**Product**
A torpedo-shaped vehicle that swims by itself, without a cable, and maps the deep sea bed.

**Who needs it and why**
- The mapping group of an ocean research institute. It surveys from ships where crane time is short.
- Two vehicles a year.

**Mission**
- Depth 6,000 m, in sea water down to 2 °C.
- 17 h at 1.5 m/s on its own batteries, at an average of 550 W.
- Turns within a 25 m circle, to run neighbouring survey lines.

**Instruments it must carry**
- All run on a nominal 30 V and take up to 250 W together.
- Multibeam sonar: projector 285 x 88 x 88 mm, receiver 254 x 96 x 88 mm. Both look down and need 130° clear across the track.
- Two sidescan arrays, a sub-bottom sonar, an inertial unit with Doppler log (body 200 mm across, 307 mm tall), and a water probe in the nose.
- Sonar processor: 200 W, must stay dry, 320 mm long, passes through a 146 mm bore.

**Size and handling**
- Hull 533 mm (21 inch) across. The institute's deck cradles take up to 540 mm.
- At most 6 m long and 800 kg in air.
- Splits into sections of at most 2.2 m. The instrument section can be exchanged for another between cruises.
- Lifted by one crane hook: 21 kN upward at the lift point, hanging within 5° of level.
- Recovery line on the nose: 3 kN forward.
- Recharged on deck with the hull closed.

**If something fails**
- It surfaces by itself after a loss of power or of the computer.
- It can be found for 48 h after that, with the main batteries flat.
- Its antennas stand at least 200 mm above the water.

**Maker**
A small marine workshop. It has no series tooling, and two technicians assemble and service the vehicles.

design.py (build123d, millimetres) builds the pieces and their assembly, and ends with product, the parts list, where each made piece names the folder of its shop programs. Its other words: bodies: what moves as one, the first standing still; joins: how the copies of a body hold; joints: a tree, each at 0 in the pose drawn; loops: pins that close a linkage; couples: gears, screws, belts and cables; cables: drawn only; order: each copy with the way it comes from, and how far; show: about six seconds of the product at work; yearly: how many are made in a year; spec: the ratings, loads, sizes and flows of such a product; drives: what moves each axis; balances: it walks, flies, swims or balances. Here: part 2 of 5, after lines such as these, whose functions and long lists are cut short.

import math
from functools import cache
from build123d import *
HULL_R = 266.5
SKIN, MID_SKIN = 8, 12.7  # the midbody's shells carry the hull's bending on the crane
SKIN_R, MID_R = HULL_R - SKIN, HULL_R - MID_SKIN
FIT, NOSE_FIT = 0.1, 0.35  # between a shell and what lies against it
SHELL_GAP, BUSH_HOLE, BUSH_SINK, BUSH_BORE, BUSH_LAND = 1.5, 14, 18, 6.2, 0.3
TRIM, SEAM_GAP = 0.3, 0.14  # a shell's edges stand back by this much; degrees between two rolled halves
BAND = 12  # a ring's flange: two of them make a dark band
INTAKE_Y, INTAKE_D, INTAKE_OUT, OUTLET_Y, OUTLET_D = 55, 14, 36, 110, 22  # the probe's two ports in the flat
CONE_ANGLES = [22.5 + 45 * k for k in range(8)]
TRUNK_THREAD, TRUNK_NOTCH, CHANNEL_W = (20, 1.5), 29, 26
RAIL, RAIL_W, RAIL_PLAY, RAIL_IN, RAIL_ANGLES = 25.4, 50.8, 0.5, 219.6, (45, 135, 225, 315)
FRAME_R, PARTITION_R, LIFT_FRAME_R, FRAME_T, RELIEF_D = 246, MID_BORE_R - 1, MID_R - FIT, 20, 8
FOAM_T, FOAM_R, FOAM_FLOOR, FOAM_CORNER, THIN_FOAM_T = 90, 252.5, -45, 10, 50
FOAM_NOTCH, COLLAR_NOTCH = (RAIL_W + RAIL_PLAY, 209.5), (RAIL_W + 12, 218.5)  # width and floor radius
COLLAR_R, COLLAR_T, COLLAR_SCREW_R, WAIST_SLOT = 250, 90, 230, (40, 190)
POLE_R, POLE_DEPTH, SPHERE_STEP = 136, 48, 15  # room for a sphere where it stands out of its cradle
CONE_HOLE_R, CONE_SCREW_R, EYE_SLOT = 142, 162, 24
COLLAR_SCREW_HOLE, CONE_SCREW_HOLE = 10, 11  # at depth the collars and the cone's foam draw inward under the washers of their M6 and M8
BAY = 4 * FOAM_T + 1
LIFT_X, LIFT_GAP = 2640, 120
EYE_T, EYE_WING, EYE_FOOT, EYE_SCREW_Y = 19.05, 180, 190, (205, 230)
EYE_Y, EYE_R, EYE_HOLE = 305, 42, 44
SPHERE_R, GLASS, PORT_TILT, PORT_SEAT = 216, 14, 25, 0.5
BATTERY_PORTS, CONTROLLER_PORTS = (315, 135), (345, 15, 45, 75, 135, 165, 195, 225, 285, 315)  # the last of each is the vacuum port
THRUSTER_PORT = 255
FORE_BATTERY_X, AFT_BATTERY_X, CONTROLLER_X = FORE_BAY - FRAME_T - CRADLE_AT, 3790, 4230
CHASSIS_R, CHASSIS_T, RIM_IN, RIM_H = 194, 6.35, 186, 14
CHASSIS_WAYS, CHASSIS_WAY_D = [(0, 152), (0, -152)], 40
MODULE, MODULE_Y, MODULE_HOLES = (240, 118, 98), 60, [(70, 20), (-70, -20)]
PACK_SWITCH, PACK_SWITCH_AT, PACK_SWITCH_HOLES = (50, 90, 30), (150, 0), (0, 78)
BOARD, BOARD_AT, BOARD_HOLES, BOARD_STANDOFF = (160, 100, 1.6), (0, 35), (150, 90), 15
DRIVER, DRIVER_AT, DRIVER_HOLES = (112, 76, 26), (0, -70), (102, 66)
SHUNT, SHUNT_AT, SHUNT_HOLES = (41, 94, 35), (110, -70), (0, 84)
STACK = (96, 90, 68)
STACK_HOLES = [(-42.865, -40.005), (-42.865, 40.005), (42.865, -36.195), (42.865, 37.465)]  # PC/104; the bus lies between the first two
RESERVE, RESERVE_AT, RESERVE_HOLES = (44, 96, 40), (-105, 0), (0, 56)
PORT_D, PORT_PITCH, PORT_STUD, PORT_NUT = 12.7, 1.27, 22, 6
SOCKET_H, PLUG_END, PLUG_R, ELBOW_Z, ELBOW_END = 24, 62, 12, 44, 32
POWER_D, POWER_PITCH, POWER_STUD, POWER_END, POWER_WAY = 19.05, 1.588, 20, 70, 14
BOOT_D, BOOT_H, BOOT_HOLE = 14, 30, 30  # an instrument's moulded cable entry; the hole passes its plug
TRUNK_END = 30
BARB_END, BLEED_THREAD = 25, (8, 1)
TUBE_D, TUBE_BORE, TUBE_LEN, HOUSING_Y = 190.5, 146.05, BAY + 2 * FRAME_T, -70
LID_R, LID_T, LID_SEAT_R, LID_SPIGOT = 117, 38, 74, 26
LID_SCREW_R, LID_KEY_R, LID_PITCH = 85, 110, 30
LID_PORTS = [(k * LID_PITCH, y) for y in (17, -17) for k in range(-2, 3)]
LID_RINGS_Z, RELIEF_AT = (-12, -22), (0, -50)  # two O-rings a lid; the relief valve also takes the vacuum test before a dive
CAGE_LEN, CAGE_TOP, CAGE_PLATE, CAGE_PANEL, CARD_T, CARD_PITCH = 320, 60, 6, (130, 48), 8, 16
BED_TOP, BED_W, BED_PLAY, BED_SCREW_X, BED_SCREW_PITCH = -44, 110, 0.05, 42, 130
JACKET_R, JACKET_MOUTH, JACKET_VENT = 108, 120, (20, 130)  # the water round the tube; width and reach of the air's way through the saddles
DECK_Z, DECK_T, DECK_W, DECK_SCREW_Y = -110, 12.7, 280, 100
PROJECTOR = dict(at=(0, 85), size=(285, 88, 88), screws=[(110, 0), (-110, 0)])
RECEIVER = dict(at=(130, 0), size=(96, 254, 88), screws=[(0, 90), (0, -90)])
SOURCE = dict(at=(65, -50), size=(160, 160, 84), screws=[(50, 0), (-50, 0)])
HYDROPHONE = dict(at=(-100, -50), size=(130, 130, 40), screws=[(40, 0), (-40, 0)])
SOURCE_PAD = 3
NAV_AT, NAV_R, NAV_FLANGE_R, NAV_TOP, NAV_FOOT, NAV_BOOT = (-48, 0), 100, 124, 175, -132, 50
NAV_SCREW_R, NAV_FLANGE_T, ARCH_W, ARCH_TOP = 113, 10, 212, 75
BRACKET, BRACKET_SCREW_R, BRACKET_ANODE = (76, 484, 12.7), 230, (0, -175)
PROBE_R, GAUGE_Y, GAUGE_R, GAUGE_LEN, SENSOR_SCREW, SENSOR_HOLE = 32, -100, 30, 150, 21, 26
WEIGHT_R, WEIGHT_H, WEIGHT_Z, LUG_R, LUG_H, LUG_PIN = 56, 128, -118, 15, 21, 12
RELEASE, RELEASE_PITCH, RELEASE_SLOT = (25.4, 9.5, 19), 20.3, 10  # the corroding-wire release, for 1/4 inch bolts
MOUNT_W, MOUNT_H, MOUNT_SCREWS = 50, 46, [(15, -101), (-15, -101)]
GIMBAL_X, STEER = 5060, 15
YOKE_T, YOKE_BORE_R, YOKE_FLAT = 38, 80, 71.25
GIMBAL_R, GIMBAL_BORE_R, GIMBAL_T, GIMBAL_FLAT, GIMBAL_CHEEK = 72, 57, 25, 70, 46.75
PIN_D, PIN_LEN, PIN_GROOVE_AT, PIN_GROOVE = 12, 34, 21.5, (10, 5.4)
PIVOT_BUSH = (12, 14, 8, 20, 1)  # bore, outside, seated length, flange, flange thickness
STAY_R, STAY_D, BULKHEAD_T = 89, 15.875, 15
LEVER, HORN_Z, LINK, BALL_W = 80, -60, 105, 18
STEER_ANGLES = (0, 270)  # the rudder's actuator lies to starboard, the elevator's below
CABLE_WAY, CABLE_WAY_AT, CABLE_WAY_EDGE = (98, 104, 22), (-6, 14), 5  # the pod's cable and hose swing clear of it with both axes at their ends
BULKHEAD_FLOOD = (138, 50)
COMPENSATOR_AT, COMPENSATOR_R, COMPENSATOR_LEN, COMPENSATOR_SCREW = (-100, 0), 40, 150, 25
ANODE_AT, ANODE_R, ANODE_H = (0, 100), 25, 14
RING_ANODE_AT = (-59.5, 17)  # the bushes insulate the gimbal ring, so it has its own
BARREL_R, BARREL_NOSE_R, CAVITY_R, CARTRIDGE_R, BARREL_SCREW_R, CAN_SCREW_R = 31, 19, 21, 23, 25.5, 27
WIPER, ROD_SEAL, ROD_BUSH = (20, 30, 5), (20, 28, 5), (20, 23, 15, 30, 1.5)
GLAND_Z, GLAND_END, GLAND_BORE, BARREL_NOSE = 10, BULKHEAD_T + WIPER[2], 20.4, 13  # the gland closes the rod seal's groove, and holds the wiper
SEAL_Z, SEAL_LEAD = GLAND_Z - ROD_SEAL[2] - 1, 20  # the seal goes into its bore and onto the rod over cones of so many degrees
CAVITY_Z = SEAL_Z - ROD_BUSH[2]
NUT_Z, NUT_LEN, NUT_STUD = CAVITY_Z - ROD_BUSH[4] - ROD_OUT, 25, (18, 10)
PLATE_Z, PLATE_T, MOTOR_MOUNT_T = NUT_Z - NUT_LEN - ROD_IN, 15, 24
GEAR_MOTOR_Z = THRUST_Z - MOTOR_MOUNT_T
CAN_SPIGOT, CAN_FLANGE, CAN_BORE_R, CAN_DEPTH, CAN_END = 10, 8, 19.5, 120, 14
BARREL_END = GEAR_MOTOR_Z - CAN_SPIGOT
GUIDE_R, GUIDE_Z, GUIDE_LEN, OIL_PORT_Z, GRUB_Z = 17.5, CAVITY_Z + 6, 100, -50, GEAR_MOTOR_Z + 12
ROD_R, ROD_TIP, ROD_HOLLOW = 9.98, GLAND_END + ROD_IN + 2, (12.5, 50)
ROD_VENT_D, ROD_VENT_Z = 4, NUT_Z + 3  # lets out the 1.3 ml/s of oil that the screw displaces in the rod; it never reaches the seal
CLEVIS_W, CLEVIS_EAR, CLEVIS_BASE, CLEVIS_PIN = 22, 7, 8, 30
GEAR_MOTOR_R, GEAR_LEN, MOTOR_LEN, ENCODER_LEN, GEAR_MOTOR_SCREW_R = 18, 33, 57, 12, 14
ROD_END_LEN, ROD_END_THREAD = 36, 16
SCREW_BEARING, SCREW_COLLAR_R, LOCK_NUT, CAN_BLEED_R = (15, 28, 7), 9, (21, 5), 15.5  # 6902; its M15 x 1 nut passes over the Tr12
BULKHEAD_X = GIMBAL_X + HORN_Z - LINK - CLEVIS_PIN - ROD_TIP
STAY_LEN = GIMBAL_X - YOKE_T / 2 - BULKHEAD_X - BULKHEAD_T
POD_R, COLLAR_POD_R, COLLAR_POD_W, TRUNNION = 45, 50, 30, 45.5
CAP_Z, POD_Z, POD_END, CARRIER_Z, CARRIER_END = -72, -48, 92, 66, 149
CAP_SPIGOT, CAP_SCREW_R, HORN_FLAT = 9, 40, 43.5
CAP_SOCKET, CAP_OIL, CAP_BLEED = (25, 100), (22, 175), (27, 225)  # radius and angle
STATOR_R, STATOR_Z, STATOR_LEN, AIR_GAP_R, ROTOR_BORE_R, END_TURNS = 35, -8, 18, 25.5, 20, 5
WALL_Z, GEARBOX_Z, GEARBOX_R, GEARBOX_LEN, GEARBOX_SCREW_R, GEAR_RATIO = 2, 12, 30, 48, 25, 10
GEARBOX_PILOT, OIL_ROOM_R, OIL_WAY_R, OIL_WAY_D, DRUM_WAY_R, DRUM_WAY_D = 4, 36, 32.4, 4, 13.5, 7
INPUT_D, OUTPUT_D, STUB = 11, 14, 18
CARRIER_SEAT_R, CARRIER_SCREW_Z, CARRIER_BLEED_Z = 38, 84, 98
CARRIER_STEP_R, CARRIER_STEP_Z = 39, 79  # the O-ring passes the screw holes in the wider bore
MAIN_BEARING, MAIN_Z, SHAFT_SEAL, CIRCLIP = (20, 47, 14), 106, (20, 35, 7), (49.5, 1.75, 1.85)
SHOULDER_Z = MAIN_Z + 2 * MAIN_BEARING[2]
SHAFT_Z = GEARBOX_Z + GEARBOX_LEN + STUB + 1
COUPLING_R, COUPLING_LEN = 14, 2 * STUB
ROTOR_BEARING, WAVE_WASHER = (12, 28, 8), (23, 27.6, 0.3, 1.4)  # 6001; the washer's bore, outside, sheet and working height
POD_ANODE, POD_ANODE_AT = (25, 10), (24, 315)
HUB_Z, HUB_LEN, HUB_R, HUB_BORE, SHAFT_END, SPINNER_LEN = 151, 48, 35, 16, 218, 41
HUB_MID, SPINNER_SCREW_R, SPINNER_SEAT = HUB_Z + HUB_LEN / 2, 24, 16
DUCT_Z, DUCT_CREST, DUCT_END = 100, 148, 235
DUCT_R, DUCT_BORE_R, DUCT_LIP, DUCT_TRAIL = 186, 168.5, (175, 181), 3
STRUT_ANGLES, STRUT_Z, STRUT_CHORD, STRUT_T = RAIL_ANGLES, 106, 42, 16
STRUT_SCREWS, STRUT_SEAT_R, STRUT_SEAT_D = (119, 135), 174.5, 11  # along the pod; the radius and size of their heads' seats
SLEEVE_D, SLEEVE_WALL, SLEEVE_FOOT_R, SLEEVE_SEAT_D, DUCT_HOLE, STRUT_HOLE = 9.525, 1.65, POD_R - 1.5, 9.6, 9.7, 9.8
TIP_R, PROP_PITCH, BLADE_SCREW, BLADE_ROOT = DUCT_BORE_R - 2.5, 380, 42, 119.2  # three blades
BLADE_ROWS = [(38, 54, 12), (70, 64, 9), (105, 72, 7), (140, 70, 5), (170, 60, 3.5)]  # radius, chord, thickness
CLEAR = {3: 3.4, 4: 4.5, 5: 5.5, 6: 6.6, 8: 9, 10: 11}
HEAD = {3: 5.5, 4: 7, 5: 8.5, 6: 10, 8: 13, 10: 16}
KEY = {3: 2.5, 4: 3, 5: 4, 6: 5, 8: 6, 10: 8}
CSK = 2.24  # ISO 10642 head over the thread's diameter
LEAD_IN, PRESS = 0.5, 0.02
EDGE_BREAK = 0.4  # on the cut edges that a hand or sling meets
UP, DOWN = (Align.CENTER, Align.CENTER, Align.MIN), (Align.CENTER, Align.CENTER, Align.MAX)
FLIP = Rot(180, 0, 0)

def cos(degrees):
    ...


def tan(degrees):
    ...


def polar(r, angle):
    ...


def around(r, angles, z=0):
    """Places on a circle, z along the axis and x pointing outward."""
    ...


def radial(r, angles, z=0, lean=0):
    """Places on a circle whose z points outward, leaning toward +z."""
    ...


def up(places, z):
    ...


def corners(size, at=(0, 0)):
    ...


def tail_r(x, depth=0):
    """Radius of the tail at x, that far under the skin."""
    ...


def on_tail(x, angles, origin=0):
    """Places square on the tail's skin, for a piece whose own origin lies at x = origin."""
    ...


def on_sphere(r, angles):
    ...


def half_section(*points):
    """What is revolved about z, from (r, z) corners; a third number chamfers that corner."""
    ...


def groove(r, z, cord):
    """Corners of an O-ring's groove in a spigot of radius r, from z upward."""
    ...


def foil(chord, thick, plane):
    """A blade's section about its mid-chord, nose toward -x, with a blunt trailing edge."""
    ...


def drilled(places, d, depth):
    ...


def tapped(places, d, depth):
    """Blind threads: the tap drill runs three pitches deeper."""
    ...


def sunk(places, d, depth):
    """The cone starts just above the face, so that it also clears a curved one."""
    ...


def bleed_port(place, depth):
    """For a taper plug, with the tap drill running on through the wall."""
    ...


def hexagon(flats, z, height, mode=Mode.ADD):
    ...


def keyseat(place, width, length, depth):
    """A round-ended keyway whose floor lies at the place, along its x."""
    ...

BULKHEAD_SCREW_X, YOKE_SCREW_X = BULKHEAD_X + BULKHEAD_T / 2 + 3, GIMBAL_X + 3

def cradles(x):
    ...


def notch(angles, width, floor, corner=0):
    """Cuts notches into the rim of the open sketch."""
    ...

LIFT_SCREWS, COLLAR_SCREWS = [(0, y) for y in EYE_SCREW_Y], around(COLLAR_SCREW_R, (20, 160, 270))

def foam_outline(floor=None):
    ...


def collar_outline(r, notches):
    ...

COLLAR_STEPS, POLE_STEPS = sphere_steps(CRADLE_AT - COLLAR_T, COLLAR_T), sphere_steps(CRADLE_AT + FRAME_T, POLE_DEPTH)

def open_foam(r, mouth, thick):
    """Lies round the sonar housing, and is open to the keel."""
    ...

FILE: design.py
@cache
def make_upper_foam():
    with BuildPart() as foam:
        extrude(foam_outline(FOAM_FLOOR), FOAM_T)
    return foam.part


@cache
def make_arch_foam():
    with BuildPart() as foam:
        with BuildSketch():
            add(foam_outline(FOAM_FLOOR))
            RectangleRounded(ARCH_W, 2 * ARCH_TOP, FOAM_CORNER, mode=Mode.SUBTRACT)  # over the navigation unit
        extrude(amount=FOAM_T)
    return foam.part


GAP_T = (LIFT_GAP - 1) / 2


@cache
def make_eye_foam():
    with BuildPart() as foam:
        with BuildSketch():
            add(foam_outline(FOAM_FLOOR))
            notch([90], EYE_SLOT, EYE_FOOT - FOAM_CORNER, FOAM_CORNER)
        extrude(amount=GAP_T)
    return foam.part


CONE_SCREWS = around(CONE_SCREW_R, range(0, 360, 90))


def foam_ring(end):
    """Fits inside the tail as far aft as that station, round the actuators."""
    with BuildPart() as foam:
        with BuildSketch():
            Circle(round(tail_r(end, SKIN + 2)))
            Circle(CONE_HOLE_R, mode=Mode.SUBTRACT)
        extrude(amount=FOAM_T)
        drilled(CONE_SCREWS, CONE_SCREW_HOLE, FOAM_T)
    return foam.part


@cache
def make_cone_foam():
    return foam_ring(BULKHEAD_X)


@cache
def make_taper_foam():
    return foam_ring(BULKHEAD_X - FOAM_T)


@cache
def make_housing_foam():
    return open_foam(JACKET_R, JACKET_MOUTH, FOAM_T)


@cache
def make_sphere_collar():
    """Keeps knocks and tools off the glass."""
    with BuildPart() as collar:
        extrude(collar_outline(COLLAR_R, COLLAR_NOTCH), COLLAR_T)
        for r, depth in COLLAR_STEPS:
            drilled([(0, 0, COLLAR_T)], 2 * r, depth)
        drilled(COLLAR_SCREWS, COLLAR_SCREW_HOLE, COLLAR_T)
    return collar.part


WAIST_X = cradles(AFT_BATTERY_X)[1] + FRAME_T + 0.5
WAIST_T = cradles(CONTROLLER_X)[0] - 0.5 - WAIST_X


@cache
def make_waist_block():
    """It fits the skin, and so carries the tail's rails and spheres on the shells."""
    with BuildPart() as block:
        with BuildSketch():
            add(collar_outline(SKIN_R - TRIM, FOAM_NOTCH))
            notch([90], *WAIST_SLOT, FOAM_CORNER)  # for the modem's lead
            Circle(POLE_R, mode=Mode.SUBTRACT)
        extrude(amount=WAIST_T)
    return block.part


def eye_outline():
    half, under = LIFT_GAP / 2, MID_R + FIT
    side = [(half, EYE_FOOT), (half, under), (EYE_WING, under), (EYE_WING, HULL_R + 3), (half, HULL_R + 22)]
    with BuildSketch() as outline:
        Polygon(*side, *[(-x, y) for x, y in side[::-1]], align=None)
        with Locations((0, EYE_Y)):
            Circle(EYE_R)
            Circle(EYE_HOLE / 2, mode=Mode.SUBTRACT)
        fillet(outline.vertices().filter_by(lambda v: abs(v.Y - HULL_R - 22) < 0.01 and abs(v.X) < half), 12)
    return outline.sketch


@cache
def make_lift_eye():
    with BuildPart() as eye:
        extrude(eye_outline(), EYE_T / 2, both=True)
        chamfer(eye.faces().filter_by(Plane.XY).edges(), EDGE_BREAK)
        tapped([Pos(0, y) * p for y in EYE_SCREW_Y for p in radial(LIFT_GAP / 2, (0, 180))], 10, 28)
    return eye.part


def deck(hung):
    """Starts a deck: its top lies on z = 0, and its ends are tapped for the frames."""
    Box(BAY, DECK_W, DECK_T, align=DOWN)
    tapped([Pos(0, y) * p for y in (-DECK_SCREW_Y, DECK_SCREW_Y) for p in radial(BAY / 2, (0, 180), -DECK_T / 2)], 6, 17)
    for unit in hung:
        drilled([unit["at"]], BOOT_HOLE, DECK_T)
        drilled([Pos(*unit["at"]) * Pos(*p) for p in unit["screws"]], CLEAR[6], DECK_T)


NAV_SCREWS, NAV_DOWELS = around(NAV_SCREW_R, RAIL_ANGLES), around(NAV_SCREW_R, (90, 270))


@cache
def make_sonar_deck():
    with BuildPart() as plate:
        deck([PROJECTOR, SOURCE, HYDROPHONE])
    return plate.part


@cache
def make_navigation_deck():
    with BuildPart() as plate:
        deck([RECEIVER])
        drilled([NAV_AT], 2 * NAV_R + 4, DECK_T)
        drilled([Pos(*NAV_AT) * p for p in NAV_SCREWS], 8, DECK_T)
        drilled([Pos(*NAV_AT) * p for p in NAV_DOWELS], 8 - PRESS, DECK_T)
    return plate.part


@cache
def make_source_pad():
    with BuildPart() as pad:
        Cylinder(SOURCE["size"][0] / 2, SOURCE_PAD, align=DOWN)
        Hole(BOOT_HOLE / 2)
        drilled(SOURCE["screws"], CLEAR[6], SOURCE_PAD)
    return pad.part


SENSOR_SCREWS = corners((2 * SENSOR_SCREW, 0))


@cache
def make_probe_bracket():
    with BuildPart() as bracket:
        with BuildSketch():
            RectangleRounded(*BRACKET[:2], 20)
        extrude(amount=BRACKET[2])
        drilled(around(BRACKET_SCREW_R, (90, 270)), CLEAR[8], BRACKET[2])
        drilled([BRACKET_ANODE], 8, BRACKET[2])
        for y in (INTAKE_Y, GAUGE_Y):
            drilled([(0, y)], SENSOR_HOLE, BRACKET[2])
            drilled([(x, y) for x, _ in SENSOR_SCREWS], CLEAR[6], BRACKET[2])
    return bracket.part


@cache
def make_drop_weight():
    with BuildPart() as weight:
        revolve(half_section((0, -WEIGHT_H), (WEIGHT_R, -WEIGHT_H, 4), (WEIGHT_R, 0, 2), (LUG_R, 0), (LUG_R, LUG_H, 1), (0, LUG_H)), Axis.Z)
        with Locations((0, 0, 1)):
            Box(4 * LUG_R, RELEASE_SLOT, LUG_H, align=UP, mode=Mode.SUBTRACT)
        drilled(radial(0, [90], LUG_PIN), 6 - PRESS, LUG_R)
    return weight.part


RELEASE_Z = LUG_PIN + RELEASE_PITCH


@cache
def make_release_mount():
    """The weight's shoulder bears on its underside, z = 0, so that the wire loop only pulls."""
    with BuildPart() as mount:
        Box(LIFT_GAP, MOUNT_W, MOUNT_H, align=UP)
        Hole(LUG_R + 0.5, LUG_H + 1)
        with BuildSketch():
            SlotOverall(RELEASE[0] + 0.5, RELEASE_SLOT)
        extrude(amount=MOUNT_H, mode=Mode.SUBTRACT)
        drilled(radial(MOUNT_W / 2, [90], RELEASE_Z), 6.2, MOUNT_W / 2)
        drilled(radial(MOUNT_W / 2, [270], RELEASE_Z), 6, MOUNT_W / 2)
        tapped([Pos(0, y) * p for y, z in MOUNT_SCREWS for p in radial(LIFT_GAP / 2, (0, 180), z - WEIGHT_Z)], 6, 17)
    return mount.part


# ======== Pressure housings ========

MODULE_PLACES = [side * Rot(0, 0, a) * Pos(0, MODULE_Y, CHASSIS_T / 2) for side in (Pos(), FLIP) for a in (0, 180)]
MODULE_SCREWS = [p * Pos(*hole) for p in MODULE_PLACES for hole in MODULE_HOLES]
UNDERSIDE_SCREWS = [(x, -y) for x, y in STACK_HOLES] + corners(RESERVE_HOLES, RESERVE_AT)  # the stack hangs under the chassis


def chassis_disc():
    Cylinder(CHASSIS_R, CHASSIS_T)
    drilled(CHASSIS_WAYS, CHASSIS_WAY_D, CHASSIS_T)


@cache
def make_battery_chassis():
    with BuildPart() as plate:
        chassis_disc()
        drilled(MODULE_SCREWS, 5, 2 * CHASSIS_T)
        drilled(corners(PACK_SWITCH_HOLES, PACK_SWITCH_AT), 4, CHASSIS_T)
    return plate.part


@cache
def make_controller_chassis():
    with BuildPart() as plate:
        chassis_disc()
        drilled(corners(BOARD_HOLES, BOARD_AT), 3, CHASSIS_T)
        drilled(corners(DRIVER_HOLES, DRIVER_AT) + corners(SHUNT_HOLES, SHUNT_AT), 4, CHASSIS_T)
        sunk([(*p, CHASSIS_T / 2) for p in UNDERSIDE_SCREWS], 3, CHASSIS_T)
    return plate.part


@cache
def make_power_board():
    with BuildPart() as board:
        Box(*BOARD, align=UP)
        drilled(corners(BOARD_HOLES), 3.2, BOARD[2])
    return board.part


LID_SCREWS, LID_KEYS = around(LID_SCREW_R, range(30, 360, 60)), around(LID_KEY_R, (0, 180))


@cache
def make_sonar_tube():
    seat = LID_SPIGOT + 2
    with BuildPart() as tube:
        revolve(half_section((LID_SEAT_R, 0, 1), (TUBE_D / 2, 0, LEAD_IN), (TUBE_D / 2, TUBE_LEN, LEAD_IN), (LID_SEAT_R, TUBE_LEN, 1), (LID_SEAT_R, TUBE_LEN - seat),
                             (TUBE_BORE / 2, TUBE_LEN - seat), (TUBE_BORE / 2, seat), (LID_SEAT_R, seat)), Axis.Z)
        tapped([end * p for end in (FLIP, Pos(0, 0, TUBE_LEN)) for p in LID_SCREWS], 6, 14)
    return tube.part


def sonar_lid():
    """Starts a lid: it seats on z = 0, with its spigot below."""
    r = LID_SEAT_R - 0.05
    grooves = [corner for z in sorted(LID_RINGS_Z) for corner in groove(r, z, 3.5)]
    revolve(half_section((0, -LID_SPIGOT), (r, -LID_SPIGOT, 1), *grooves, (r, 0), (LID_R, 0, 1), (LID_R, LID_T, 2), (0, LID_T)), Axis.Z)
    drilled([Pos(0, 0, LID_T) * p for p in LID_SCREWS + LID_KEYS], CLEAR[6], LID_T)


def wet_ports(places, depth):
    """1/2-20 ports, with the tap drill running on through the wall."""
    drilled(places, PORT_D, PORT_STUD + 1)
    drilled(places, round(PORT_D - PORT_PITCH, 1), depth)


@cache
def make_blind_lid():
    with BuildPart() as lid:
        sonar_lid()
    return lid.part


@cache
def make_ported_lid():
    with BuildPart() as lid:
        sonar_lid()
        wet_ports([(*p, LID_T) for p in (*LID_PORTS, RELIEF_AT)], LID_T + LID_SPIGOT)
    return lid.part


BED_SCREWS = [Pos(x, 0) * radial(BED_TOP, [90], CAGE_LEN / 2 + k * BED_SCREW_PITCH)[0] for x in (-BED_SCREW_X, BED_SCREW_X) for k in (-1, 0, 1)]


@cache
def make_heat_bed():
    """Its back has the radius of the tube's bore, about z."""
    with BuildPart() as bed:
        with BuildSketch():
            Circle(TUBE_BORE / 2 - BED_PLAY)
            with Locations((0, BED_TOP)):
                Rectangle(BED_W, TUBE_BORE, align=(Align.CENTER, Align.MAX), mode=Mode.INTERSECT)
        extrude(amount=CAGE_LEN)
        tapped(BED_SCREWS, 4, 8)
    return bed.part


# ======== Gimbal ========

STAYS = around(STAY_R, RAIL_ANGLES)
ACTUATOR_SEATS = around(LEVER, STEER_ANGLES)
BARREL_SCREWS, CAN_SCREWS = around(BARREL_SCREW_R, RAIL_ANGLES), around(CAN_SCREW_R, RAIL_ANGLES)
COMPENSATOR_SCREWS = corners((0, 2 * COMPENSATOR_SCREW))
RUDDER_PIN_R, ELEVATOR_PIN_R = GIMBAL_FLAT - PIVOT_BUSH[2], TRUNNION - PIVOT_BUSH[2]  # the pins' inner ends
RING_ANODE = Pos(*RING_ANODE_AT, -GIMBAL_T / 2) * FLIP


def cone_plate(x, thick):
    """Starts a plate whose rim follows the inside of the tail from x on."""
    revolve(half_section((0, 0), (tail_r(x, SKIN + SHELL_GAP), 0), (tail_r(x + thick, SKIN + SHELL_GAP), thick), (0, thick)), Axis.Z)


def cable_way():
    with BuildSketch() as way:
        with Locations(CABLE_WAY_AT):
            RectangleRounded(*CABLE_WAY)
    return way.sketch


@cache
def make_tail_bulkhead():
    with BuildPart() as bulkhead:
        cone_plate(BULKHEAD_X, BULKHEAD_T)
        extrude(cable_way(), BULKHEAD_T, mode=Mode.SUBTRACT)
        fillet([edge for face in bulkhead.faces().filter_by(Plane.XY) for wire in face.inner_wires() for edge in wire.edges()], CABLE_WAY_EDGE)
        drilled(around(BULKHEAD_FLOOD[0], RAIL_ANGLES), BULKHEAD_FLOOD[1], BULKHEAD_T)
        drilled(ACTUATOR_SEATS, 2 * BARREL_NOSE_R + 0.1, BULKHEAD_T)
        drilled([seat * p for seat in ACTUATOR_SEATS for p in BARREL_SCREWS], CLEAR[5], BULKHEAD_T)
        drilled(STAYS + [Pos(*COMPENSATOR_AT) * Pos(*p) for p in COMPENSATOR_SCREWS], CLEAR[6], BULKHEAD_T)
        drilled([ANODE_AT], 8, BULKHEAD_T)
        drilled(CONE_SCREWS, 8, BULKHEAD_T)
        tapped(up(on_tail(BULKHEAD_SCREW_X, CONE_ANGLES, BULKHEAD_X), -SKIN - SHELL_GAP), 6, 12.5)
    return bulkhead.part


@cache
def make_yoke():
    x = GIMBAL_X - YOKE_T / 2
    with BuildPart() as yoke:
        cone_plate(x, YOKE_T)
        with BuildSketch() as bore:
            Circle(YOKE_BORE_R)
            Rectangle(3 * YOKE_BORE_R, 2 * YOKE_FLAT, mode=Mode.INTERSECT)  # the bushes' flanges run on the flats
            fillet(bore.vertices().filter_by(lambda v: abs(v.Y) > 1), 12)
        extrude(amount=YOKE_T, mode=Mode.SUBTRACT)
        with Locations(*[Pos(0, 0, YOKE_T) * p for p in STAYS]):
            CounterBoreHole(CLEAR[6] / 2, 5.5, 18, YOKE_T)
        drilled(radial(0, [90], YOKE_T / 2), PIN_D, 2 * YOKE_BORE_R)
        drilled(around(RUDDER_PIN_R + PIN_GROOVE_AT, (90, 270), YOKE_T), 5, YOKE_T / 2)
        tapped(up(on_tail(YOKE_SCREW_X, CONE_ANGLES, x), -SKIN - SHELL_GAP), 6, 12.5)
    return yoke.part


@cache
def make_stay():
    with BuildPart() as stay:
        revolve(half_section((0, 0), (STAY_D / 2, 0, LEAD_IN), (STAY_D / 2, STAY_LEN, LEAD_IN), (0, STAY_LEN)), Axis.Z)
        tapped([FLIP, Pos(0, 0, STAY_LEN)], 6, 17)
    return stay.part


@cache
def make_gimbal_ring():
    with BuildPart() as ring:
        with BuildSketch():
            Circle(GIMBAL_R)
            Rectangle(3 * GIMBAL_R, 2 * GIMBAL_FLAT, mode=Mode.INTERSECT)
        extrude(amount=GIMBAL_T / 2, both=True)
        with BuildSketch() as bore:
            Circle(GIMBAL_BORE_R)
            Rectangle(2 * GIMBAL_CHEEK, 3 * GIMBAL_R, mode=Mode.INTERSECT)
            fillet(bore.vertices(), 12)
        extrude(amount=GIMBAL_T, both=True, mode=Mode.SUBTRACT)
        drilled(radial(0, [90]), PIVOT_BUSH[1], GIMBAL_R)
        drilled(radial(0, [0]), PIN_D, GIMBAL_R + 1)
        drilled(around(ELEVATOR_PIN_R + PIN_GROOVE_AT, (0, 180), GIMBAL_T / 2), 5, GIMBAL_T / 2)
        tapped([RING_ANODE], 5, 12)
    return ring.part


@cache
def make_gimbal_pin():
    r, root, z0, z1 = PIN_D / 2 - 0.015, PIN_GROOVE[0] / 2, PIN_GROOVE_AT - PIN_GROOVE[1] / 2, PIN_GROOVE_AT + PIN_GROOVE[1] / 2
    with BuildPart() as pin:
        revolve(half_section((0, 0), (r, 0, 0.8), (r, z0), (root, z0), (root, z1), (r, z1), (r, PIN_LEN, LEAD_IN), (0, PIN_LEN)), Axis.Z)
        tapped([Pos(0, 0, PIN_LEN)], 4, 6)  # for a puller
    return pin.part


HORN_H = LEVER - BALL_W / 2 - HORN_FLAT


@cache
def make_horn():
    with BuildPart() as horn:
        revolve(half_section((4.1, 0), (11, 0, LEAD_IN), (11, 6), (5.5, HORN_H), (4.1, HORN_H)), Axis.Z)
    return horn.part


# ======== Actuator ========

@cache
def make_barrel():
    seat = ROD_SEAL[1] / 2
    with BuildPart() as barrel:
        revolve(half_section((CARTRIDGE_R, BARREL_END, 1), (BARREL_R, BARREL_END, LEAD_IN), (BARREL_R, 0, LEAD_IN), (BARREL_NOSE_R, 0), (BARREL_NOSE_R, BARREL_NOSE, LEAD_IN),
                             (seat + 2 * tan(SEAL_LEAD), BARREL_NOSE), (seat, BARREL_NOSE - 2), (seat, SEAL_Z), (ROD_BUSH[1] / 2, SEAL_Z),
                             (ROD_BUSH[1] / 2, CAVITY_Z), (CAVITY_R, CAVITY_Z), (CAVITY_R, PLATE_Z), (CARTRIDGE_R, PLATE_Z)), Axis.Z)
        tapped(BARREL_SCREWS, 5, 12)
        tapped([Pos(0, 0, BARREL_END) * p * FLIP for p in CAN_SCREWS], 4, 10)
        drilled([(GUIDE_R, 0, CAVITY_Z)], 4 - PRESS, GUIDE_Z - CAVITY_Z)
        drilled(radial(BARREL_R, [90], OIL_PORT_Z), 10, BARREL_R - CAVITY_R + 2)
    return barrel.part


@cache
def make_gland():
    """The barrel's four screws hold it on the bulkhead, with its spigot behind the rod seal's heel."""
    bore, spigot, neck, step = GLAND_BORE / 2, ROD_SEAL[1] / 2 - 0.025, BARREL_NOSE_R - 1, BARREL_NOSE + 0.2
    with BuildPart() as gland:
        revolve(half_section((bore, GLAND_Z), (spigot, GLAND_Z, 0.3), (spigot, step), (neck, step, 0.3), (neck, BULKHEAD_T), (BARREL_R, BULKHEAD_T, LEAD_IN),
                             (BARREL_R, GLAND_END, LEAD_IN), (WIPER[1] / 2, GLAND_END, LEAD_IN), (WIPER[1] / 2, BULKHEAD_T), (bore, BULKHEAD_T)), Axis.Z)
        drilled(up(BARREL_SCREWS, GLAND_END), CLEAR[5], WIPER[2])
    return gland.part


@cache
def make_bearing_plate():
    r, seat = CARTRIDGE_R - 0.03, SCREW_BEARING[1] / 2
    with BuildPart() as plate:
        revolve(half_section((seat, 0, 0.3), (r, 0, LEAD_IN), (r, PLATE_T, LEAD_IN), (seat - 1.5, PLATE_T), (seat - 1.5, SCREW_BEARING[2]), (seat, SCREW_BEARING[2])), Axis.Z)
        drilled([(GUIDE_R, 0)], 4.1, PLATE_T)
        drilled([(-GUIDE_R, 0)], 4.1, PLATE_T)  # lets the oil through to the motor
    return plate.part


MOTOR_SCREWS, MOTOR_SCREW_SEAT = around(GEAR_MOTOR_SCREW_R, RAIL_ANGLES), 6


@cache
def make_motor_mount():
    r, bore = CARTRIDGE_R - 0.03, SCREW_COLLAR_R + 0.5
    with BuildPart() as mount:
        revolve(half_section((11.05, 0, 0.3), (r, 0, LEAD_IN), (r, MOTOR_MOUNT_T, LEAD_IN), (bore, MOTOR_MOUNT_T, 1), (bore, 3), (11.05, 3)), Axis.Z)
        with Locations(*[Pos(0, 0, MOTOR_MOUNT_T) * p for p in MOTOR_SCREWS]):
            CounterBoreHole(CLEAR[3] / 2, 3, MOTOR_MOUNT_T - MOTOR_SCREW_SEAT, MOTOR_MOUNT_T)
        drilled([(GUIDE_R, 0), (-GUIDE_R, 0)], 4.1, MOTOR_MOUNT_T)
        drilled(radial(r, [90], GRUB_Z - GEAR_MOTOR_Z), 5, r)  # for the set screw's key
    return mount.part


CAN_RING_Z, CAN_BLEED = -6.5, Pos(0, CAN_BLEED_R, -CAN_DEPTH - CAN_END) * FLIP


@cache
def make_motor_can():
    """Its spigot's end lies on z = 0, and clamps the motor mount and the bearing plate."""
    r, flange, end = CARTRIDGE_R - 0.03, -CAN_SPIGOT - CAN_FLANGE, -CAN_DEPTH - CAN_END
    with BuildPart() as can:
        revolve(half_section((0, end), (CAN_BORE_R + 3, end, 1), (CAN_BORE_R + 3, flange), (BARREL_R, flange, LEAD_IN), (BARREL_R, -CAN_SPIGOT, LEAD_IN), (r, -CAN_SPIGOT),
                             *groove(r, CAN_RING_Z, 2), (r, 0, LEAD_IN), (CAN_BORE_R, 0), (CAN_BORE_R, -CAN_DEPTH), (0, -CAN_DEPTH)), Axis.Z)
        drilled(CAN_SCREWS, CLEAR[4], -flange)
        drilled([(0, 0, end)], PORT_D, CAN_END)
        bleed_port(CAN_BLEED, CAN_END + 1)
    return can.part


@cache
def make_push_rod():
    stud, hollow = NUT_STUD[0] / 2, ROD_HOLLOW[0] / 2
    start = NUT_Z - NUT_STUD[1] + 0.5
    with BuildPart() as rod:
        revolve(half_section((hollow, start), (stud, start, 0.7), (stud, NUT_Z - 2), (stud - 0.8, NUT_Z - 2), (stud - 0.8, NUT_Z), (ROD_R, NUT_Z), (ROD_R, ROD_TIP - 3),
                             (ROD_R - 3 * tan(SEAL_LEAD), ROD_TIP), (0, ROD_TIP), (0, start + ROD_HOLLOW[1]), (hollow, start + ROD_HOLLOW[1])), Axis.Z)
        tapped([Pos(0, 0, ROD_TIP)], 8, 14)
        drilled(radial(0, [90], ROD_VENT_Z), ROD_VENT_D, ROD_R)
    return rod.part


CLEVIS_HALF = BALL_W / 2 + 0.05 + CLEVIS_EAR

@cache
def make_clevis():
    with BuildPart() as clevis:
        with BuildSketch(Plane.XZ) as fork:
            Rectangle(2 * CLEVIS_HALF, CLEVIS_PIN + CLEVIS_W / 2, align=(Align.CENTER, Align.MIN))
            with Locations((0, CLEVIS_BASE)):
                Rectangle(2 * (CLEVIS_HALF - CLEVIS_EAR), 2 * CLEVIS_PIN, align=(Align.CENTER, Align.MIN), mode=Mode.SUBTRACT)
            fillet(fork.vertices().group_by(Axis.Y)[0], 4)
        extrude(amount=CLEVIS_W / 2, both=True)
        Hole(CLEAR[8] / 2, CLEVIS_BASE)
        drilled(radial(0, [0], CLEVIS_PIN), 8.1, CLEVIS_HALF)
    return clevis.part


# ======== Pod ========

CAP_SCREWS, GEARBOX_SCREWS = around(CAP_SCREW_R, RAIL_ANGLES), around(GEARBOX_SCREW_R, RAIL_ANGLES)
CARRIER_SCREWS = radial(POD_R, range(0, 360, 60), CARRIER_SCREW_Z)
CAP_RING_Z, CARRIER_RING_Z = POD_Z + 3, CARRIER_Z + 4
ROTOR_Z = STATOR_Z - STATOR_LEN - 2
FRONT_BEARING_Z, ROTOR_SEAT_R = POD_Z + CAP_SPIGOT - ROTOR_BEARING[2], ROTOR_BEARING[1] / 2 + 0.01
WASHER_Z = FRONT_BEARING_Z - WAVE_WASHER[3]  # the front bearing slides in its seat, and the washer preloads both


def key_seat(d, z, depth):
    """Where a key lies in a shaft of diameter d."""
    return radial(d / 2 - depth, [0], z)[0]


INPUT_KEY, OUTPUT_KEY = key_seat(INPUT_D, GEARBOX_Z + STUB / 2, 2.5), key_seat(OUTPUT_D, SHAFT_Z - 1 - STUB / 2, 3)
SHAFT_KEY, HUB_KEY = key_seat(OUTPUT_D, SHAFT_Z + STUB / 2, 3), key_seat(HUB_BORE, HUB_MID, 3)
SMALL_KEY, MIDDLE_KEY, LARGE_KEY = (4, 16), (5, 16), (5, 32)  # DIN 6885 A: width and length


@cache
def make_pod_housing():
    half, seat, bearing = COLLAR_POD_W / 2, STATOR_R + 0.025, ROTOR_SEAT_R
    with BuildPart() as housing:
        revolve(half_section((seat, POD_Z, 1), (POD_R, POD_Z, LEAD_IN), (POD_R, -half), (COLLAR_POD_R, -half, 1), (COLLAR_POD_R, half, 1), (POD_R, half), (POD_R, POD_END, LEAD_IN),
                             (CARRIER_STEP_R, POD_END, 1), (CARRIER_STEP_R, CARRIER_STEP_Z), (CARRIER_SEAT_R, CARRIER_STEP_Z - 3),
                             (CARRIER_SEAT_R, CARRIER_Z - 1), (OIL_ROOM_R, CARRIER_Z - 1, LEAD_IN), (OIL_ROOM_R, GEARBOX_Z + GEARBOX_PILOT),
                             (GEARBOX_R + 0.05, GEARBOX_Z + GEARBOX_PILOT, 0.3), (GEARBOX_R + 0.05, GEARBOX_Z),
                             (bearing - 2, GEARBOX_Z), (bearing - 2, WALL_Z + ROTOR_BEARING[2]), (bearing, WALL_Z + ROTOR_BEARING[2]), (bearing, WALL_Z, LEAD_IN),
                             (STATOR_R - 0.5, WALL_Z), (STATOR_R - 0.5, STATOR_Z), (seat, STATOR_Z)), Axis.Z)
        with Locations(*radial(TRUNNION, (0, 180))):
            Box(2 * COLLAR_POD_W, 2 * COLLAR_POD_R, COLLAR_POD_R, align=UP, mode=Mode.SUBTRACT)
            Hole(PIVOT_BUSH[1] / 2, PIVOT_BUSH[2] + 1)
        drilled([Pos(0, 0, WALL_Z) * p for p in GEARBOX_SCREWS], CLEAR[4], GEARBOX_Z - WALL_Z)
        drilled(around(OIL_WAY_R, (90, 270), WALL_Z), OIL_WAY_D, GEARBOX_Z + GEARBOX_PILOT - WALL_Z)  # past the gearbox
        tapped([Pos(0, 0, POD_Z) * p * FLIP for p in CAP_SCREWS], 4, 13)
        sunk(CARRIER_SCREWS, 4, POD_R - CARRIER_STEP_R + 1)
    return housing.part


CAP_PORTS = [Pos(*polar(*port), CAP_Z) * FLIP for port in (CAP_SOCKET, CAP_OIL, CAP_BLEED)]
HORNS, POD_ANODE_PLACE = radial(HORN_FLAT, STEER_ANGLES, HORN_Z), Pos(*polar(*POD_ANODE_AT), CAP_Z) * FLIP


@cache
def make_pod_cap():
    r, end, bearing = STATOR_R - 0.02, POD_Z + CAP_SPIGOT, ROTOR_SEAT_R
    with BuildPart() as cap:
        revolve(half_section((0, CAP_Z), (POD_R, CAP_Z, LEAD_IN), (POD_R, POD_Z, LEAD_IN), (r, POD_Z), *groove(r, CAP_RING_Z, 2), (r, end, LEAD_IN),
                             (bearing, end, LEAD_IN), (bearing, WASHER_Z), (bearing - 3, WASHER_Z), (bearing - 3, WASHER_Z - 1), (0, WASHER_Z - 1)), Axis.Z)
        with Locations(*HORNS):
            Box(POD_R, POD_R, POD_R, align=UP, mode=Mode.SUBTRACT)
        tapped(HORNS, 8, 17)
        tapped([POD_ANODE_PLACE], 5, 12)
        drilled([Pos(0, 0, CAP_Z) * p for p in CAP_SCREWS], CLEAR[4], POD_Z - CAP_Z)
        socket, oil, bleed = CAP_PORTS
        drilled([socket], POWER_D, POWER_STUD + 0.5)
        drilled([socket], round(POWER_D - POWER_PITCH, 1), POWER_STUD + 3.5)
        drilled([socket], POWER_WAY, end - CAP_Z)
        drilled([oil], 10, 10)  # M10 x 1
        drilled([oil], 9, end - CAP_Z)
        bleed_port(bleed, end - CAP_Z)
    return cap.part


@cache
def make_rotor_shaft():
    journal, drum, stub = (ROTOR_BEARING[0] + PRESS / 2) / 2, ROTOR_BORE_R - 0.015, INPUT_D / 2 - 0.01
    back, end = STATOR_Z + 2, GEARBOX_Z + STUB
    with BuildPart() as shaft:
        revolve(half_section((0, FRONT_BEARING_Z), (journal, FRONT_BEARING_Z, LEAD_IN), (journal, POD_Z + CAP_SPIGOT), (journal + 2, POD_Z + CAP_SPIGOT), (journal + 2, ROTOR_Z),
                             (drum, ROTOR_Z, LEAD_IN), (drum, back), (drum + 1.5, back), (drum + 1.5, back + 2), (journal + 2, back + 2), (journal + 2, WALL_Z), (journal, WALL_Z),
                             (journal, WALL_Z + ROTOR_BEARING[2] + 1, 0.3), (stub, WALL_Z + ROTOR_BEARING[2] + 1), (stub, end, LEAD_IN), (0, end)), Axis.Z)
        keyseat(INPUT_KEY, *SMALL_KEY, 2.5)
        drilled(around(DRUM_WAY_R, RAIL_ANGLES, back + 2), DRUM_WAY_D, back + 2 - ROTOR_Z)  # the oil passes through the drum
    return shaft.part


CARRIER_BLEED = radial(POD_R, [90], CARRIER_BLEED_Z)[0]


@cache
def make_bearing_carrier():
    r, step, seat, seal = CARRIER_SEAT_R - 0.03, CARRIER_STEP_R - 0.03, MAIN_BEARING[1] / 2, SHAFT_SEAL[1] / 2
    clip, seal_z = MAIN_Z - CIRCLIP[2], CARRIER_END - SHAFT_SEAL[2] - 0.5
    with BuildPart() as carrier:
        revolve(half_section((seat, CARRIER_Z, 1), (r, CARRIER_Z, 1), *groove(r, CARRIER_RING_Z, 2), (r, CARRIER_STEP_Z), (step, CARRIER_STEP_Z, LEAD_IN),
                             (step, POD_END), (POD_R, POD_END, LEAD_IN), (POD_R, CARRIER_END, LEAD_IN),
                             (seal, CARRIER_END, 0.4), (seal, seal_z), (seal - 3, seal_z), (seal - 3, SHOULDER_Z + 5), (seat - 3, SHOULDER_Z + 5), (seat - 3, SHOULDER_Z),
                             (seat, SHOULDER_Z), (seat, MAIN_Z), (CIRCLIP[0] / 2, MAIN_Z), (CIRCLIP[0] / 2, clip), (seat, clip)), Axis.Z)
        tapped([p * Pos(0, 0, CARRIER_STEP_R - POD_R) for p in CARRIER_SCREWS], 4, 10)
        feet = [p for z in STRUT_SCREWS for p in radial(SLEEVE_FOOT_R, STRUT_ANGLES, z)]
        drilled(up(feet, POD_R - SLEEVE_FOOT_R), SLEEVE_SEAT_D, POD_R - SLEEVE_FOOT_R)
        tapped(feet, 6, 11)
        bleed_port(CARRIER_BLEED, POD_R - seat + 1)
    return carrier.part


@cache
def make_propeller_shaft():
    stub, journal, hub = OUTPUT_D / 2 - 0.01, MAIN_BEARING[0] / 2, HUB_BORE / 2 - 0.01
    thread, nut = SHAFT_Z + STUB, HUB_Z + HUB_LEN - 0.5
    with BuildPart() as shaft:
        revolve(half_section((0, SHAFT_Z), (stub, SHAFT_Z, LEAD_IN), (stub, thread), (journal, thread, 0.7), (journal, SHOULDER_Z), (journal + 3, SHOULDER_Z),
                             (journal + 3, SHOULDER_Z + 4), (journal, SHOULDER_Z + 4), (journal, HUB_Z, 0.3), (hub, HUB_Z), (hub, nut, LEAD_IN),
                             (4.7, nut), (4.7, nut + 3), (6, nut + 3), (6, SHAFT_END, 1.1), (0, SHAFT_END)), Axis.Z)
        keyseat(SHAFT_KEY, *MIDDLE_KEY, 3)
        keyseat(HUB_KEY, *LARGE_KEY, 3)
    return shaft.part


def keyed_bore(d, width, depth, length):
    Hole(d / 2, length)
    Box(d / 2 + depth, width, length, align=(Align.MIN, Align.CENTER, Align.MIN), mode=Mode.SUBTRACT)


@cache
def make_coupling():
    with BuildPart() as sleeve:
        revolve(half_section((OUTPUT_D / 2, 0, LEAD_IN), (COUPLING_R, 0, LEAD_IN), (COUPLING_R, COUPLING_LEN, LEAD_IN), (OUTPUT_D / 2, COUPLING_LEN, LEAD_IN)), Axis.Z)
        keyed_bore(OUTPUT_D, MIDDLE_KEY[0], 2.3, COUPLING_LEN)
        drilled(radial(COUPLING_R, [180], COUPLING_LEN - STUB / 2), 5, COUPLING_R)
    return sleeve.part


BLADES = [Rot(0, 0, a) for a in (90, 210, 330)]
BLADE_SCREWS = radial(POD_R, (-BLADE_SCREW, BLADE_SCREW), HUB_LEN / 2)
SPINNER_SCREWS = [blade * Pos(SPINNER_SCREW_R, 0) for blade in BLADES]


@cache
def make_hub():
    """Stainless, like its shaft: the nut's 25 N m press it on 70 mm2 of shoulder with 145 MPa."""
    with BuildPart() as hub:
        revolve(half_section((HUB_BORE / 2, 0, 0.3), (HUB_R, 0, LEAD_IN), (HUB_R, HUB_LEN, LEAD_IN), (HUB_BORE / 2, HUB_LEN, LEAD_IN)), Axis.Z)
        keyed_bore(HUB_BORE, LARGE_KEY[0], 2.3, HUB_LEN)
        tapped([blade * p * Pos(0, 0, HUB_R - POD_R) for blade in BLADES for p in BLADE_SCREWS], 5, 12)
        tapped([Pos(0, 0, HUB_LEN) * p for p in SPINNER_SCREWS], 4, 11)
    return hub.part


@cache
def make_blade():
    root = half_section((HUB_R + FIT, 0), (POD_R, 0), (POD_R, HUB_LEN), (HUB_R + FIT, HUB_LEN))
    sections = []
    for r, chord, thick in BLADE_ROWS:
        angle = math.atan2(PROP_PITCH, 2 * math.pi * r)
        sections.append(foil(chord, thick, Plane((r, 0, HUB_LEN / 2), x_dir=(0, math.cos(angle), math.sin(angle)), z_dir=(1, 0, 0))))
    with BuildPart() as blade:
        loft(sections)
        Cylinder(TIP_R, 4 * HUB_LEN, rotation=(0, 0, 180), mode=Mode.INTERSECT)
        revolve(root.rotate(Axis.Z, -BLADE_ROOT / 2), Axis.Z, BLADE_ROOT)  # three of these close round the hub
        sunk(BLADE_SCREWS, 5, POD_R - HUB_R + 1)
    return blade.part


@cache
def make_spinner():
    with BuildPart() as spinner:
        with BuildSketch(Plane.XZ):
            with BuildLine():
                Polyline((12, SPINNER_LEN), (0, SPINNER_LEN), (0, 0), (POD_R, 0))
                RadiusArc((POD_R, 0), (12, SPINNER_LEN), -60)
            make_face()
        revolve(axis=Axis.Z)
        Hole(14, SHAFT_END - HUB_Z - HUB_LEN + 1)  # over the nut
        with Locations(*[Pos(0, 0, SPINNER_LEN) * p for p in SPINNER_SCREWS]):
            CounterBoreHole(CLEAR[4] / 2, 4, SPINNER_LEN - SPINNER_SEAT, SPINNER_LEN)
    return spinner.part


# ======== Duct ========

def duct_section():
    with BuildSketch(Plane.XZ) as section:
        with BuildLine():
            Polyline((DUCT_BORE_R, DUCT_CREST), (DUCT_BORE_R, DUCT_END), (DUCT_BORE_R + DUCT_TRAIL, DUCT_END))
            TangentArc((DUCT_R, DUCT_CREST), (DUCT_BORE_R + DUCT_TRAIL, DUCT_END), tangent=(0, 1))
            for r, lip in zip((DUCT_BORE_R, DUCT_R), DUCT_LIP):
                TangentArc((r, DUCT_CREST), (lip, DUCT_Z), tangent=(0, -1))
            Line(*[(lip, DUCT_Z) for lip in DUCT_LIP])
        make_face()
        fillet(section.vertices().group_by(Axis.Y)[0], 2.5)
    return section.sketch


DUCT_SCREWS = [radial(STRUT_SEAT_R, [0], z)[0] for z in STRUT_SCREWS]


@cache
def make_duct():
    with BuildPart() as duct:
        revolve(duct_section(), Axis.Z)
        with Locations(*[strut * p * Pos(0, 0, 12) for strut in around(0, range(0, 360, 90)) for p in DUCT_SCREWS]):
            CounterBoreHole(DUCT_HOLE / 2, STRUT_SEAT_D / 2, 12, 24)
    return duct.part


@cache
def make_duct_strut():
    """Its root sits on the pod and its tip in the duct's flare, which shrinks onto it at depth; two sleeves pin all three together."""
    with BuildPart() as strut:
        with BuildSketch(Plane((POD_R - 3, 0, STRUT_Z + STRUT_CHORD / 2), x_dir=(0, 0, 1), z_dir=(1, 0, 0))):
            Ellipse(STRUT_CHORD / 2, STRUT_T / 2)
        extrude(amount=DUCT_LIP[0] - POD_R + 3)
        Cylinder(POD_R, 2 * DUCT_END, rotation=(0, 0, 180), mode=Mode.SUBTRACT)
        revolve((Pos(-FIT, 0, FIT) * duct_section()).rotate(Axis.Z, -45), Axis.Z, 90, mode=Mode.SUBTRACT)
        drilled(DUCT_SCREWS, STRUT_HOLE, DUCT_R)
    return strut.part


SLEEVE_LEN = STRUT_SEAT_R - SLEEVE_FOOT_R


@cache
def make_duct_sleeve():
    r, bore = SLEEVE_D / 2, SLEEVE_D / 2 - SLEEVE_WALL
    with BuildPart() as sleeve:
        revolve(half_section((bore, 0), (r, 0, 0.3), (r, SLEEVE_LEN, 0.3), (bore, SLEEVE_LEN)), Axis.Z)
    return sleeve.part


# ======== Standard parts ========

def shank(d, length):
    tip = min(0.12 * d, 0.6)
    return (0, -length), (d / 2, -length, tip)


@cache
def make_cap_screw(d, length):
    with BuildPart() as screw:
        revolve(half_section(*shank(d, length), (d / 2, 0), (HEAD[d] / 2, 0), (HEAD[d] / 2, d, 0.1 * d), (0, d)), Axis.Z)
        hexagon(KEY[d], 0.45 * d, d, Mode.SUBTRACT)
    return screw.part


@cache
def make_sunk_screw(d, length):
    with BuildPart() as screw:
        revolve(half_section(*shank(d, length), (d / 2, (1 - CSK) * d / 2), (CSK * d / 2, 0), (0, 0)), Axis.Z)
        hexagon(0.65 * d, -0.44 * d, d, Mode.SUBTRACT)
    return screw.part


@cache
def make_set_screw(d, length):
    with BuildPart() as screw:
        revolve(half_section(*shank(d, length), (d / 2, 0), (0, 0)), Axis.Z)
        hexagon(d / 2, -0.4 * length, length, Mode.SUBTRACT)
    return screw.part


@cache
def make_nut(d, flats, height, collar=0):
    with BuildPart() as nut:
        hexagon(flats, 0, height)
        if collar:
            Cylinder(0.45 * flats, height + collar, align=UP)
        Hole(d / 2)
    return nut.part


@cache
def make_sleeve(bore, d, length, down=False):
    with BuildPart() as sleeve:
        Cylinder(d / 2, length, align=DOWN if down else UP)
        Hole(bore / 2)
    return sleeve.part


@cache
def make_pin(d, length, down=False):
    z = -length * down
    with BuildPart() as pin:
        revolve(half_section((0, z), (d / 2, z, 0.08 * d), (d / 2, z + length, 0.08 * d), (0, z + length)), Axis.Z)
    return pin.part


@cache
def make_pull_pin(d, length):
    with BuildPart() as pin:
        add(make_pin(d, length, True))
        Hole(2.5, d)  # M5, for a puller
    return pin.part


@cache
def make_o_ring(bore, cord):
    with BuildPart() as ring:
        Torus((bore + cord) / 2, cord / 2)
    return ring.part


@cache
def make_key(width, length):
    with BuildPart() as key:
        with BuildSketch():
            SlotOverall(length, width)
        extrude(amount=width)
    return key.part


@cache
def make_bush(bore, d, length, flange, thick):
    with BuildPart() as bush:
        revolve(half_section((bore / 2, -length), (d / 2, -length, 0.5), (d / 2, 0), (flange / 2, 0), (flange / 2, thick), (bore / 2, thick, 0.3)), Axis.Z)
    return bush.part


@cache
def make_race(bore, d, width, inner):
    """One ring of a ball bearing; the balls are drawn with the outer one."""
    between = bore + 0.32 * (d - bore)
    return make_sleeve(bore, between, width) if inner else make_sleeve(between + 0.1, d, width)


@cache
def make_lip_seal(bore, d, width):
    """Its heel lies on z = 0 and its lips open toward +z."""
    r, h = bore / 2, (d - bore) / 2
    lips = [(0.1, 0), (0.95, 0), (1, 0.15), (1, 1), (0.75, 1), (0.7, 0.35), (0.35, 0.35), (0.3, 1), (0.15, 1), (0, 0.75)]
    with BuildPart() as seal:
        revolve(half_section(*[(r + a * h, b * width) for a, b in lips]), Axis.Z)
    return seal.part


@cache
def make_circlip():
    r = CIRCLIP[0] / 2
    with BuildPart() as clip:
        with BuildSketch():
            Circle(r)
            with Locations((0, -1)):
                Circle(r - 3.9, mode=Mode.SUBTRACT)
            with Locations(*around(r - 4.1, (252, 288))):
                Circle(3)
                Circle(1.25, mode=Mode.SUBTRACT)
            with Locations((0, -r)):
                Rectangle(7, r, mode=Mode.SUBTRACT)
        extrude(amount=CIRCLIP[1])
    return clip.part


@cache
def make_wave_washer():
    bore, d, sheet, height = WAVE_WASHER
    rims = [Edge.make_spline([(*polar(size / 2, a), (height - sheet) * (1 + cos(3 * a)) / 2) for a in range(0, 360, 10)], periodic=True) for size in (bore, d)]
    with BuildPart() as washer:
        extrude(Face.make_surface_from_curves(*rims), sheet, dir=(0, 0, 1))
    return washer.part


@cache
def make_slotted_nut(bore, d, height):
    with BuildPart() as nut:
        Cylinder(d / 2, height, align=UP)
        Hole(bore / 2)
        with PolarLocations(d / 2, 4):
            Box(3, 3, 2 * height, mode=Mode.SUBTRACT)
    return nut.part


@cache
def make_standoff():
    with BuildPart() as standoff:
        hexagon(5.5, 0, BOARD_STANDOFF)
        Cylinder(1.5, 6, align=DOWN)
        drilled([(0, 0, BOARD_STANDOFF)], 3, 7)
    return standoff.part


@cache
def make_barb():
    with BuildPart() as barb:
        hexagon(14, 0, 5)
        revolve(half_section((0, -8), (5, -8, 0.5), (5, 5), (6, 5), (6, BARB_END, 0.5), (0, BARB_END)), Axis.Z)
        hexagon(14, 11, 12)  # the union nut, which clamps the hose on the barb
        Hole(2)
    return barb.part


@cache
def make_rod_end_eye():
    """High-misalignment rod end: the bore lies along x, the shank points down."""
    with BuildPart() as eye:
        Cylinder(12.5, 8, rotation=(0, 90, 0))
        revolve(half_section((0, -ROD_END_LEN), (6.25, -ROD_END_LEN), (6.25, -18), (3.9, -11), (0, -11)), Axis.Z)
        hexagon(14, -ROD_END_LEN, 5)
        Sphere(9.53, mode=Mode.SUBTRACT)
        drilled([(0, 0, -ROD_END_LEN)], 8, ROD_END_THREAD)
    return eye.part


@cache
def make_rod_end_ball():
    with BuildPart() as ball:
        Sphere(9.5, rotation=(0, 90, 0))
        Cylinder(5.5, BALL_W, rotation=(0, 90, 0))
        Cylinder(4, 2 * BALL_W, rotation=(0, 90, 0), mode=Mode.SUBTRACT)
    return ball.part


# ======== Bought units ========

def boot(place=Pos(), length=BOOT_H):
    with Locations(place):
        Cone(BOOT_D / 2, BOOT_D / 2 - 2, length, align=UP)


def glass_ports(angles, d):
    drilled(on_sphere(SPHERE_R, angles), d + 0.2, 2 * GLASS)
    drilled(on_sphere(SPHERE_R + PORT_SEAT, angles), 2.2 * d, 2 * PORT_SEAT)  # ground flats for seal and nut
    drilled(on_sphere(SPHERE_R - GLASS - PORT_SEAT, angles), 1.9 * d, 2 * PORT_SEAT)


def hemisphere(ports=(), power_ports=()):
    with BuildPart() as glass:
        Sphere(SPHERE_R, arc_size1=0, align=None)
        Sphere(SPHERE_R - GLASS, mode=Mode.SUBTRACT)
        for angles, d in ((ports, PORT_D), (power_ports, POWER_D)):
            if angles:
                glass_ports(angles, d)
    return glass.part


@cache
def make_hemisphere():
    return hemisphere()


@cache
def make_battery_hemisphere():
    return hemisphere(BATTERY_PORTS)


@cache
def make_controller_hemisphere():
    return hemisphere(CONTROLLER_PORTS, [THRUSTER_PORT])


@cache
def make_sphere_tape():
    with BuildPart() as tape:
        Sphere(SPHERE_R + 1, arc_size1=-7, arc_size2=7)
        Sphere(SPHERE_R, mode=Mode.SUBTRACT)
    return tape.part


@cache
def make_chassis_rim():
    with BuildPart() as rim:
        Sphere(SPHERE_R - GLASS)
        Cylinder(SPHERE_R, RIM_H, mode=Mode.INTERSECT)
        Cylinder(RIM_IN, 2 * RIM_H, mode=Mode.SUBTRACT)
        Cylinder(CHASSIS_R, CHASSIS_T, mode=Mode.SUBTRACT)
    return rim.part


MODULE_SEAT, MODULE_LEAD = MODULE[2] - 3.5, Pos(0, MODULE[1] / 2, MODULE[2] / 2) * Rot(-90, 0, 0)


@cache
def make_battery_module():
    with BuildPart() as module:
        Box(*MODULE, align=UP)
        fillet(module.edges().filter_by(Axis.Z), 10)
        with Locations(*[(*p, MODULE[2]) for p in MODULE_HOLES]):
            CounterBoreHole(CLEAR[5] / 2, 5, MODULE[2] - MODULE_SEAT)
        boot(MODULE_LEAD, 8)
    return module.part


@cache
def make_pack_switch():
    with BuildPart() as switch:
        Box(*PACK_SWITCH[:2], 4, align=UP)
        Box(PACK_SWITCH[0], PACK_SWITCH[1] - 24, PACK_SWITCH[2], align=UP)
        drilled(corners(PACK_SWITCH_HOLES), CLEAR[4], 4)
    return switch.part


def port_stud():
    revolve(half_section((0, -PORT_STUD), (PORT_D / 2, -PORT_STUD, 0.6), (PORT_D / 2, 0), (0, 0)), Axis.Z)
    hexagon(19, 0, 9)


@cache
def make_wet_socket():
    with BuildPart() as socket:
        port_stud()
        Cylinder(8, SOCKET_H, align=UP)
    return socket.part


@cache
def make_vacuum_port():
    with BuildPart() as port:
        port_stud()
        hexagon(14, 9, 7)
    return port.part


@cache
def make_relief_valve():
    with BuildPart() as valve:
        port_stud()
        revolve(half_section((0, 9), (8, 9), (8, 18, 1), (4, 18), (4, 22, 0.5), (0, 22)), Axis.Z)  # the poppet's knob takes the test adapter
    return valve.part


def plug_sleeve(*body):
    revolve(half_section((8, 12), (PLUG_R, 12), (PLUG_R, 34, 2), *body, (0, SOCKET_H + 0.5), (8, SOCKET_H + 0.5)), Axis.Z)


@cache
def make_wet_plug():
    with BuildPart() as plug:
        plug_sleeve((8, 34), (8, 48), (5.5, PLUG_END), (0, PLUG_END))
    return plug.part


@cache
def make_elbow_plug():
    with BuildPart() as plug:
        plug_sleeve((8, 34), (8, ELBOW_Z + 9, 1), (0, ELBOW_Z + 9))
        boot(radial(0, [0], ELBOW_Z)[0], ELBOW_END)
    return plug.part


@cache
def make_power_socket():
    with BuildPart() as socket:
        revolve(half_section((0, -POWER_STUD), (POWER_D / 2, -POWER_STUD, 0.6), (POWER_D / 2, 0), (11, 0), (11, SOCKET_H), (0, SOCKET_H)), Axis.Z)
        hexagon(25.4, 0, 9)
    return socket.part


@cache
def make_power_plug():
    with BuildPart() as plug:
        revolve(half_section((11, 12), (15.5, 12), (15.5, 34, 2), (11, 34), (11, 52), (7, POWER_END), (0, POWER_END), (0, SOCKET_H + 0.5), (11, SOCKET_H + 0.5)), Axis.Z)
    return plug.part


@cache
def make_trunk_socket():
    r = TRUNK_THREAD[0] / 2
    with BuildPart() as socket:
        revolve(half_section((0, -2 * BAND), (r, -2 * BAND, 0.6), (r, 8), (7, TRUNK_END), (0, TRUNK_END)), Axis.Z)
        hexagon(24, 0, 8)
    return socket.part


@cache
def make_trunk_plug():
    with BuildPart() as plug:
        revolve(half_section((10, 0), (14, 0), (14, 18, 2), (9, 18), (7, TRUNK_END), (0, TRUNK_END), (0, BAND + 1), (10, BAND + 1)), Axis.Z)
    return plug.part


@cache
def make_computer():
    with BuildPart() as stack:
        with Locations(*[(0, 0, 16 * k) for k in range(1, 5)]):
            Box(*STACK[:2], 1.6)
        with Locations((-STACK[0] / 2 + 7, 0, 8)):
            Box(10, 66, STACK[2] - 8, align=UP)  # the stacking bus
        with Locations(*STACK_HOLES):
            Cylinder(3, STACK[2], align=UP)
        drilled(STACK_HOLES, 3, 8)
    return stack.part


@cache
def make_thruster_driver():
    with BuildPart() as driver:
        Box(*DRIVER[:2], 4, align=UP)
        Box(DRIVER[0] - 24, DRIVER[1], DRIVER[2], align=UP)
        drilled(corners(DRIVER_HOLES), CLEAR[4], 4)
    return driver.part


@cache
def make_shunt_regulator():
    with BuildPart() as shunt:
        Box(*SHUNT[:2], 4, align=UP)
        Box(SHUNT[0], SHUNT[1] - 24, SHUNT[2], align=UP)
        drilled(corners(SHUNT_HOLES), CLEAR[4], 4)
    return shunt.part
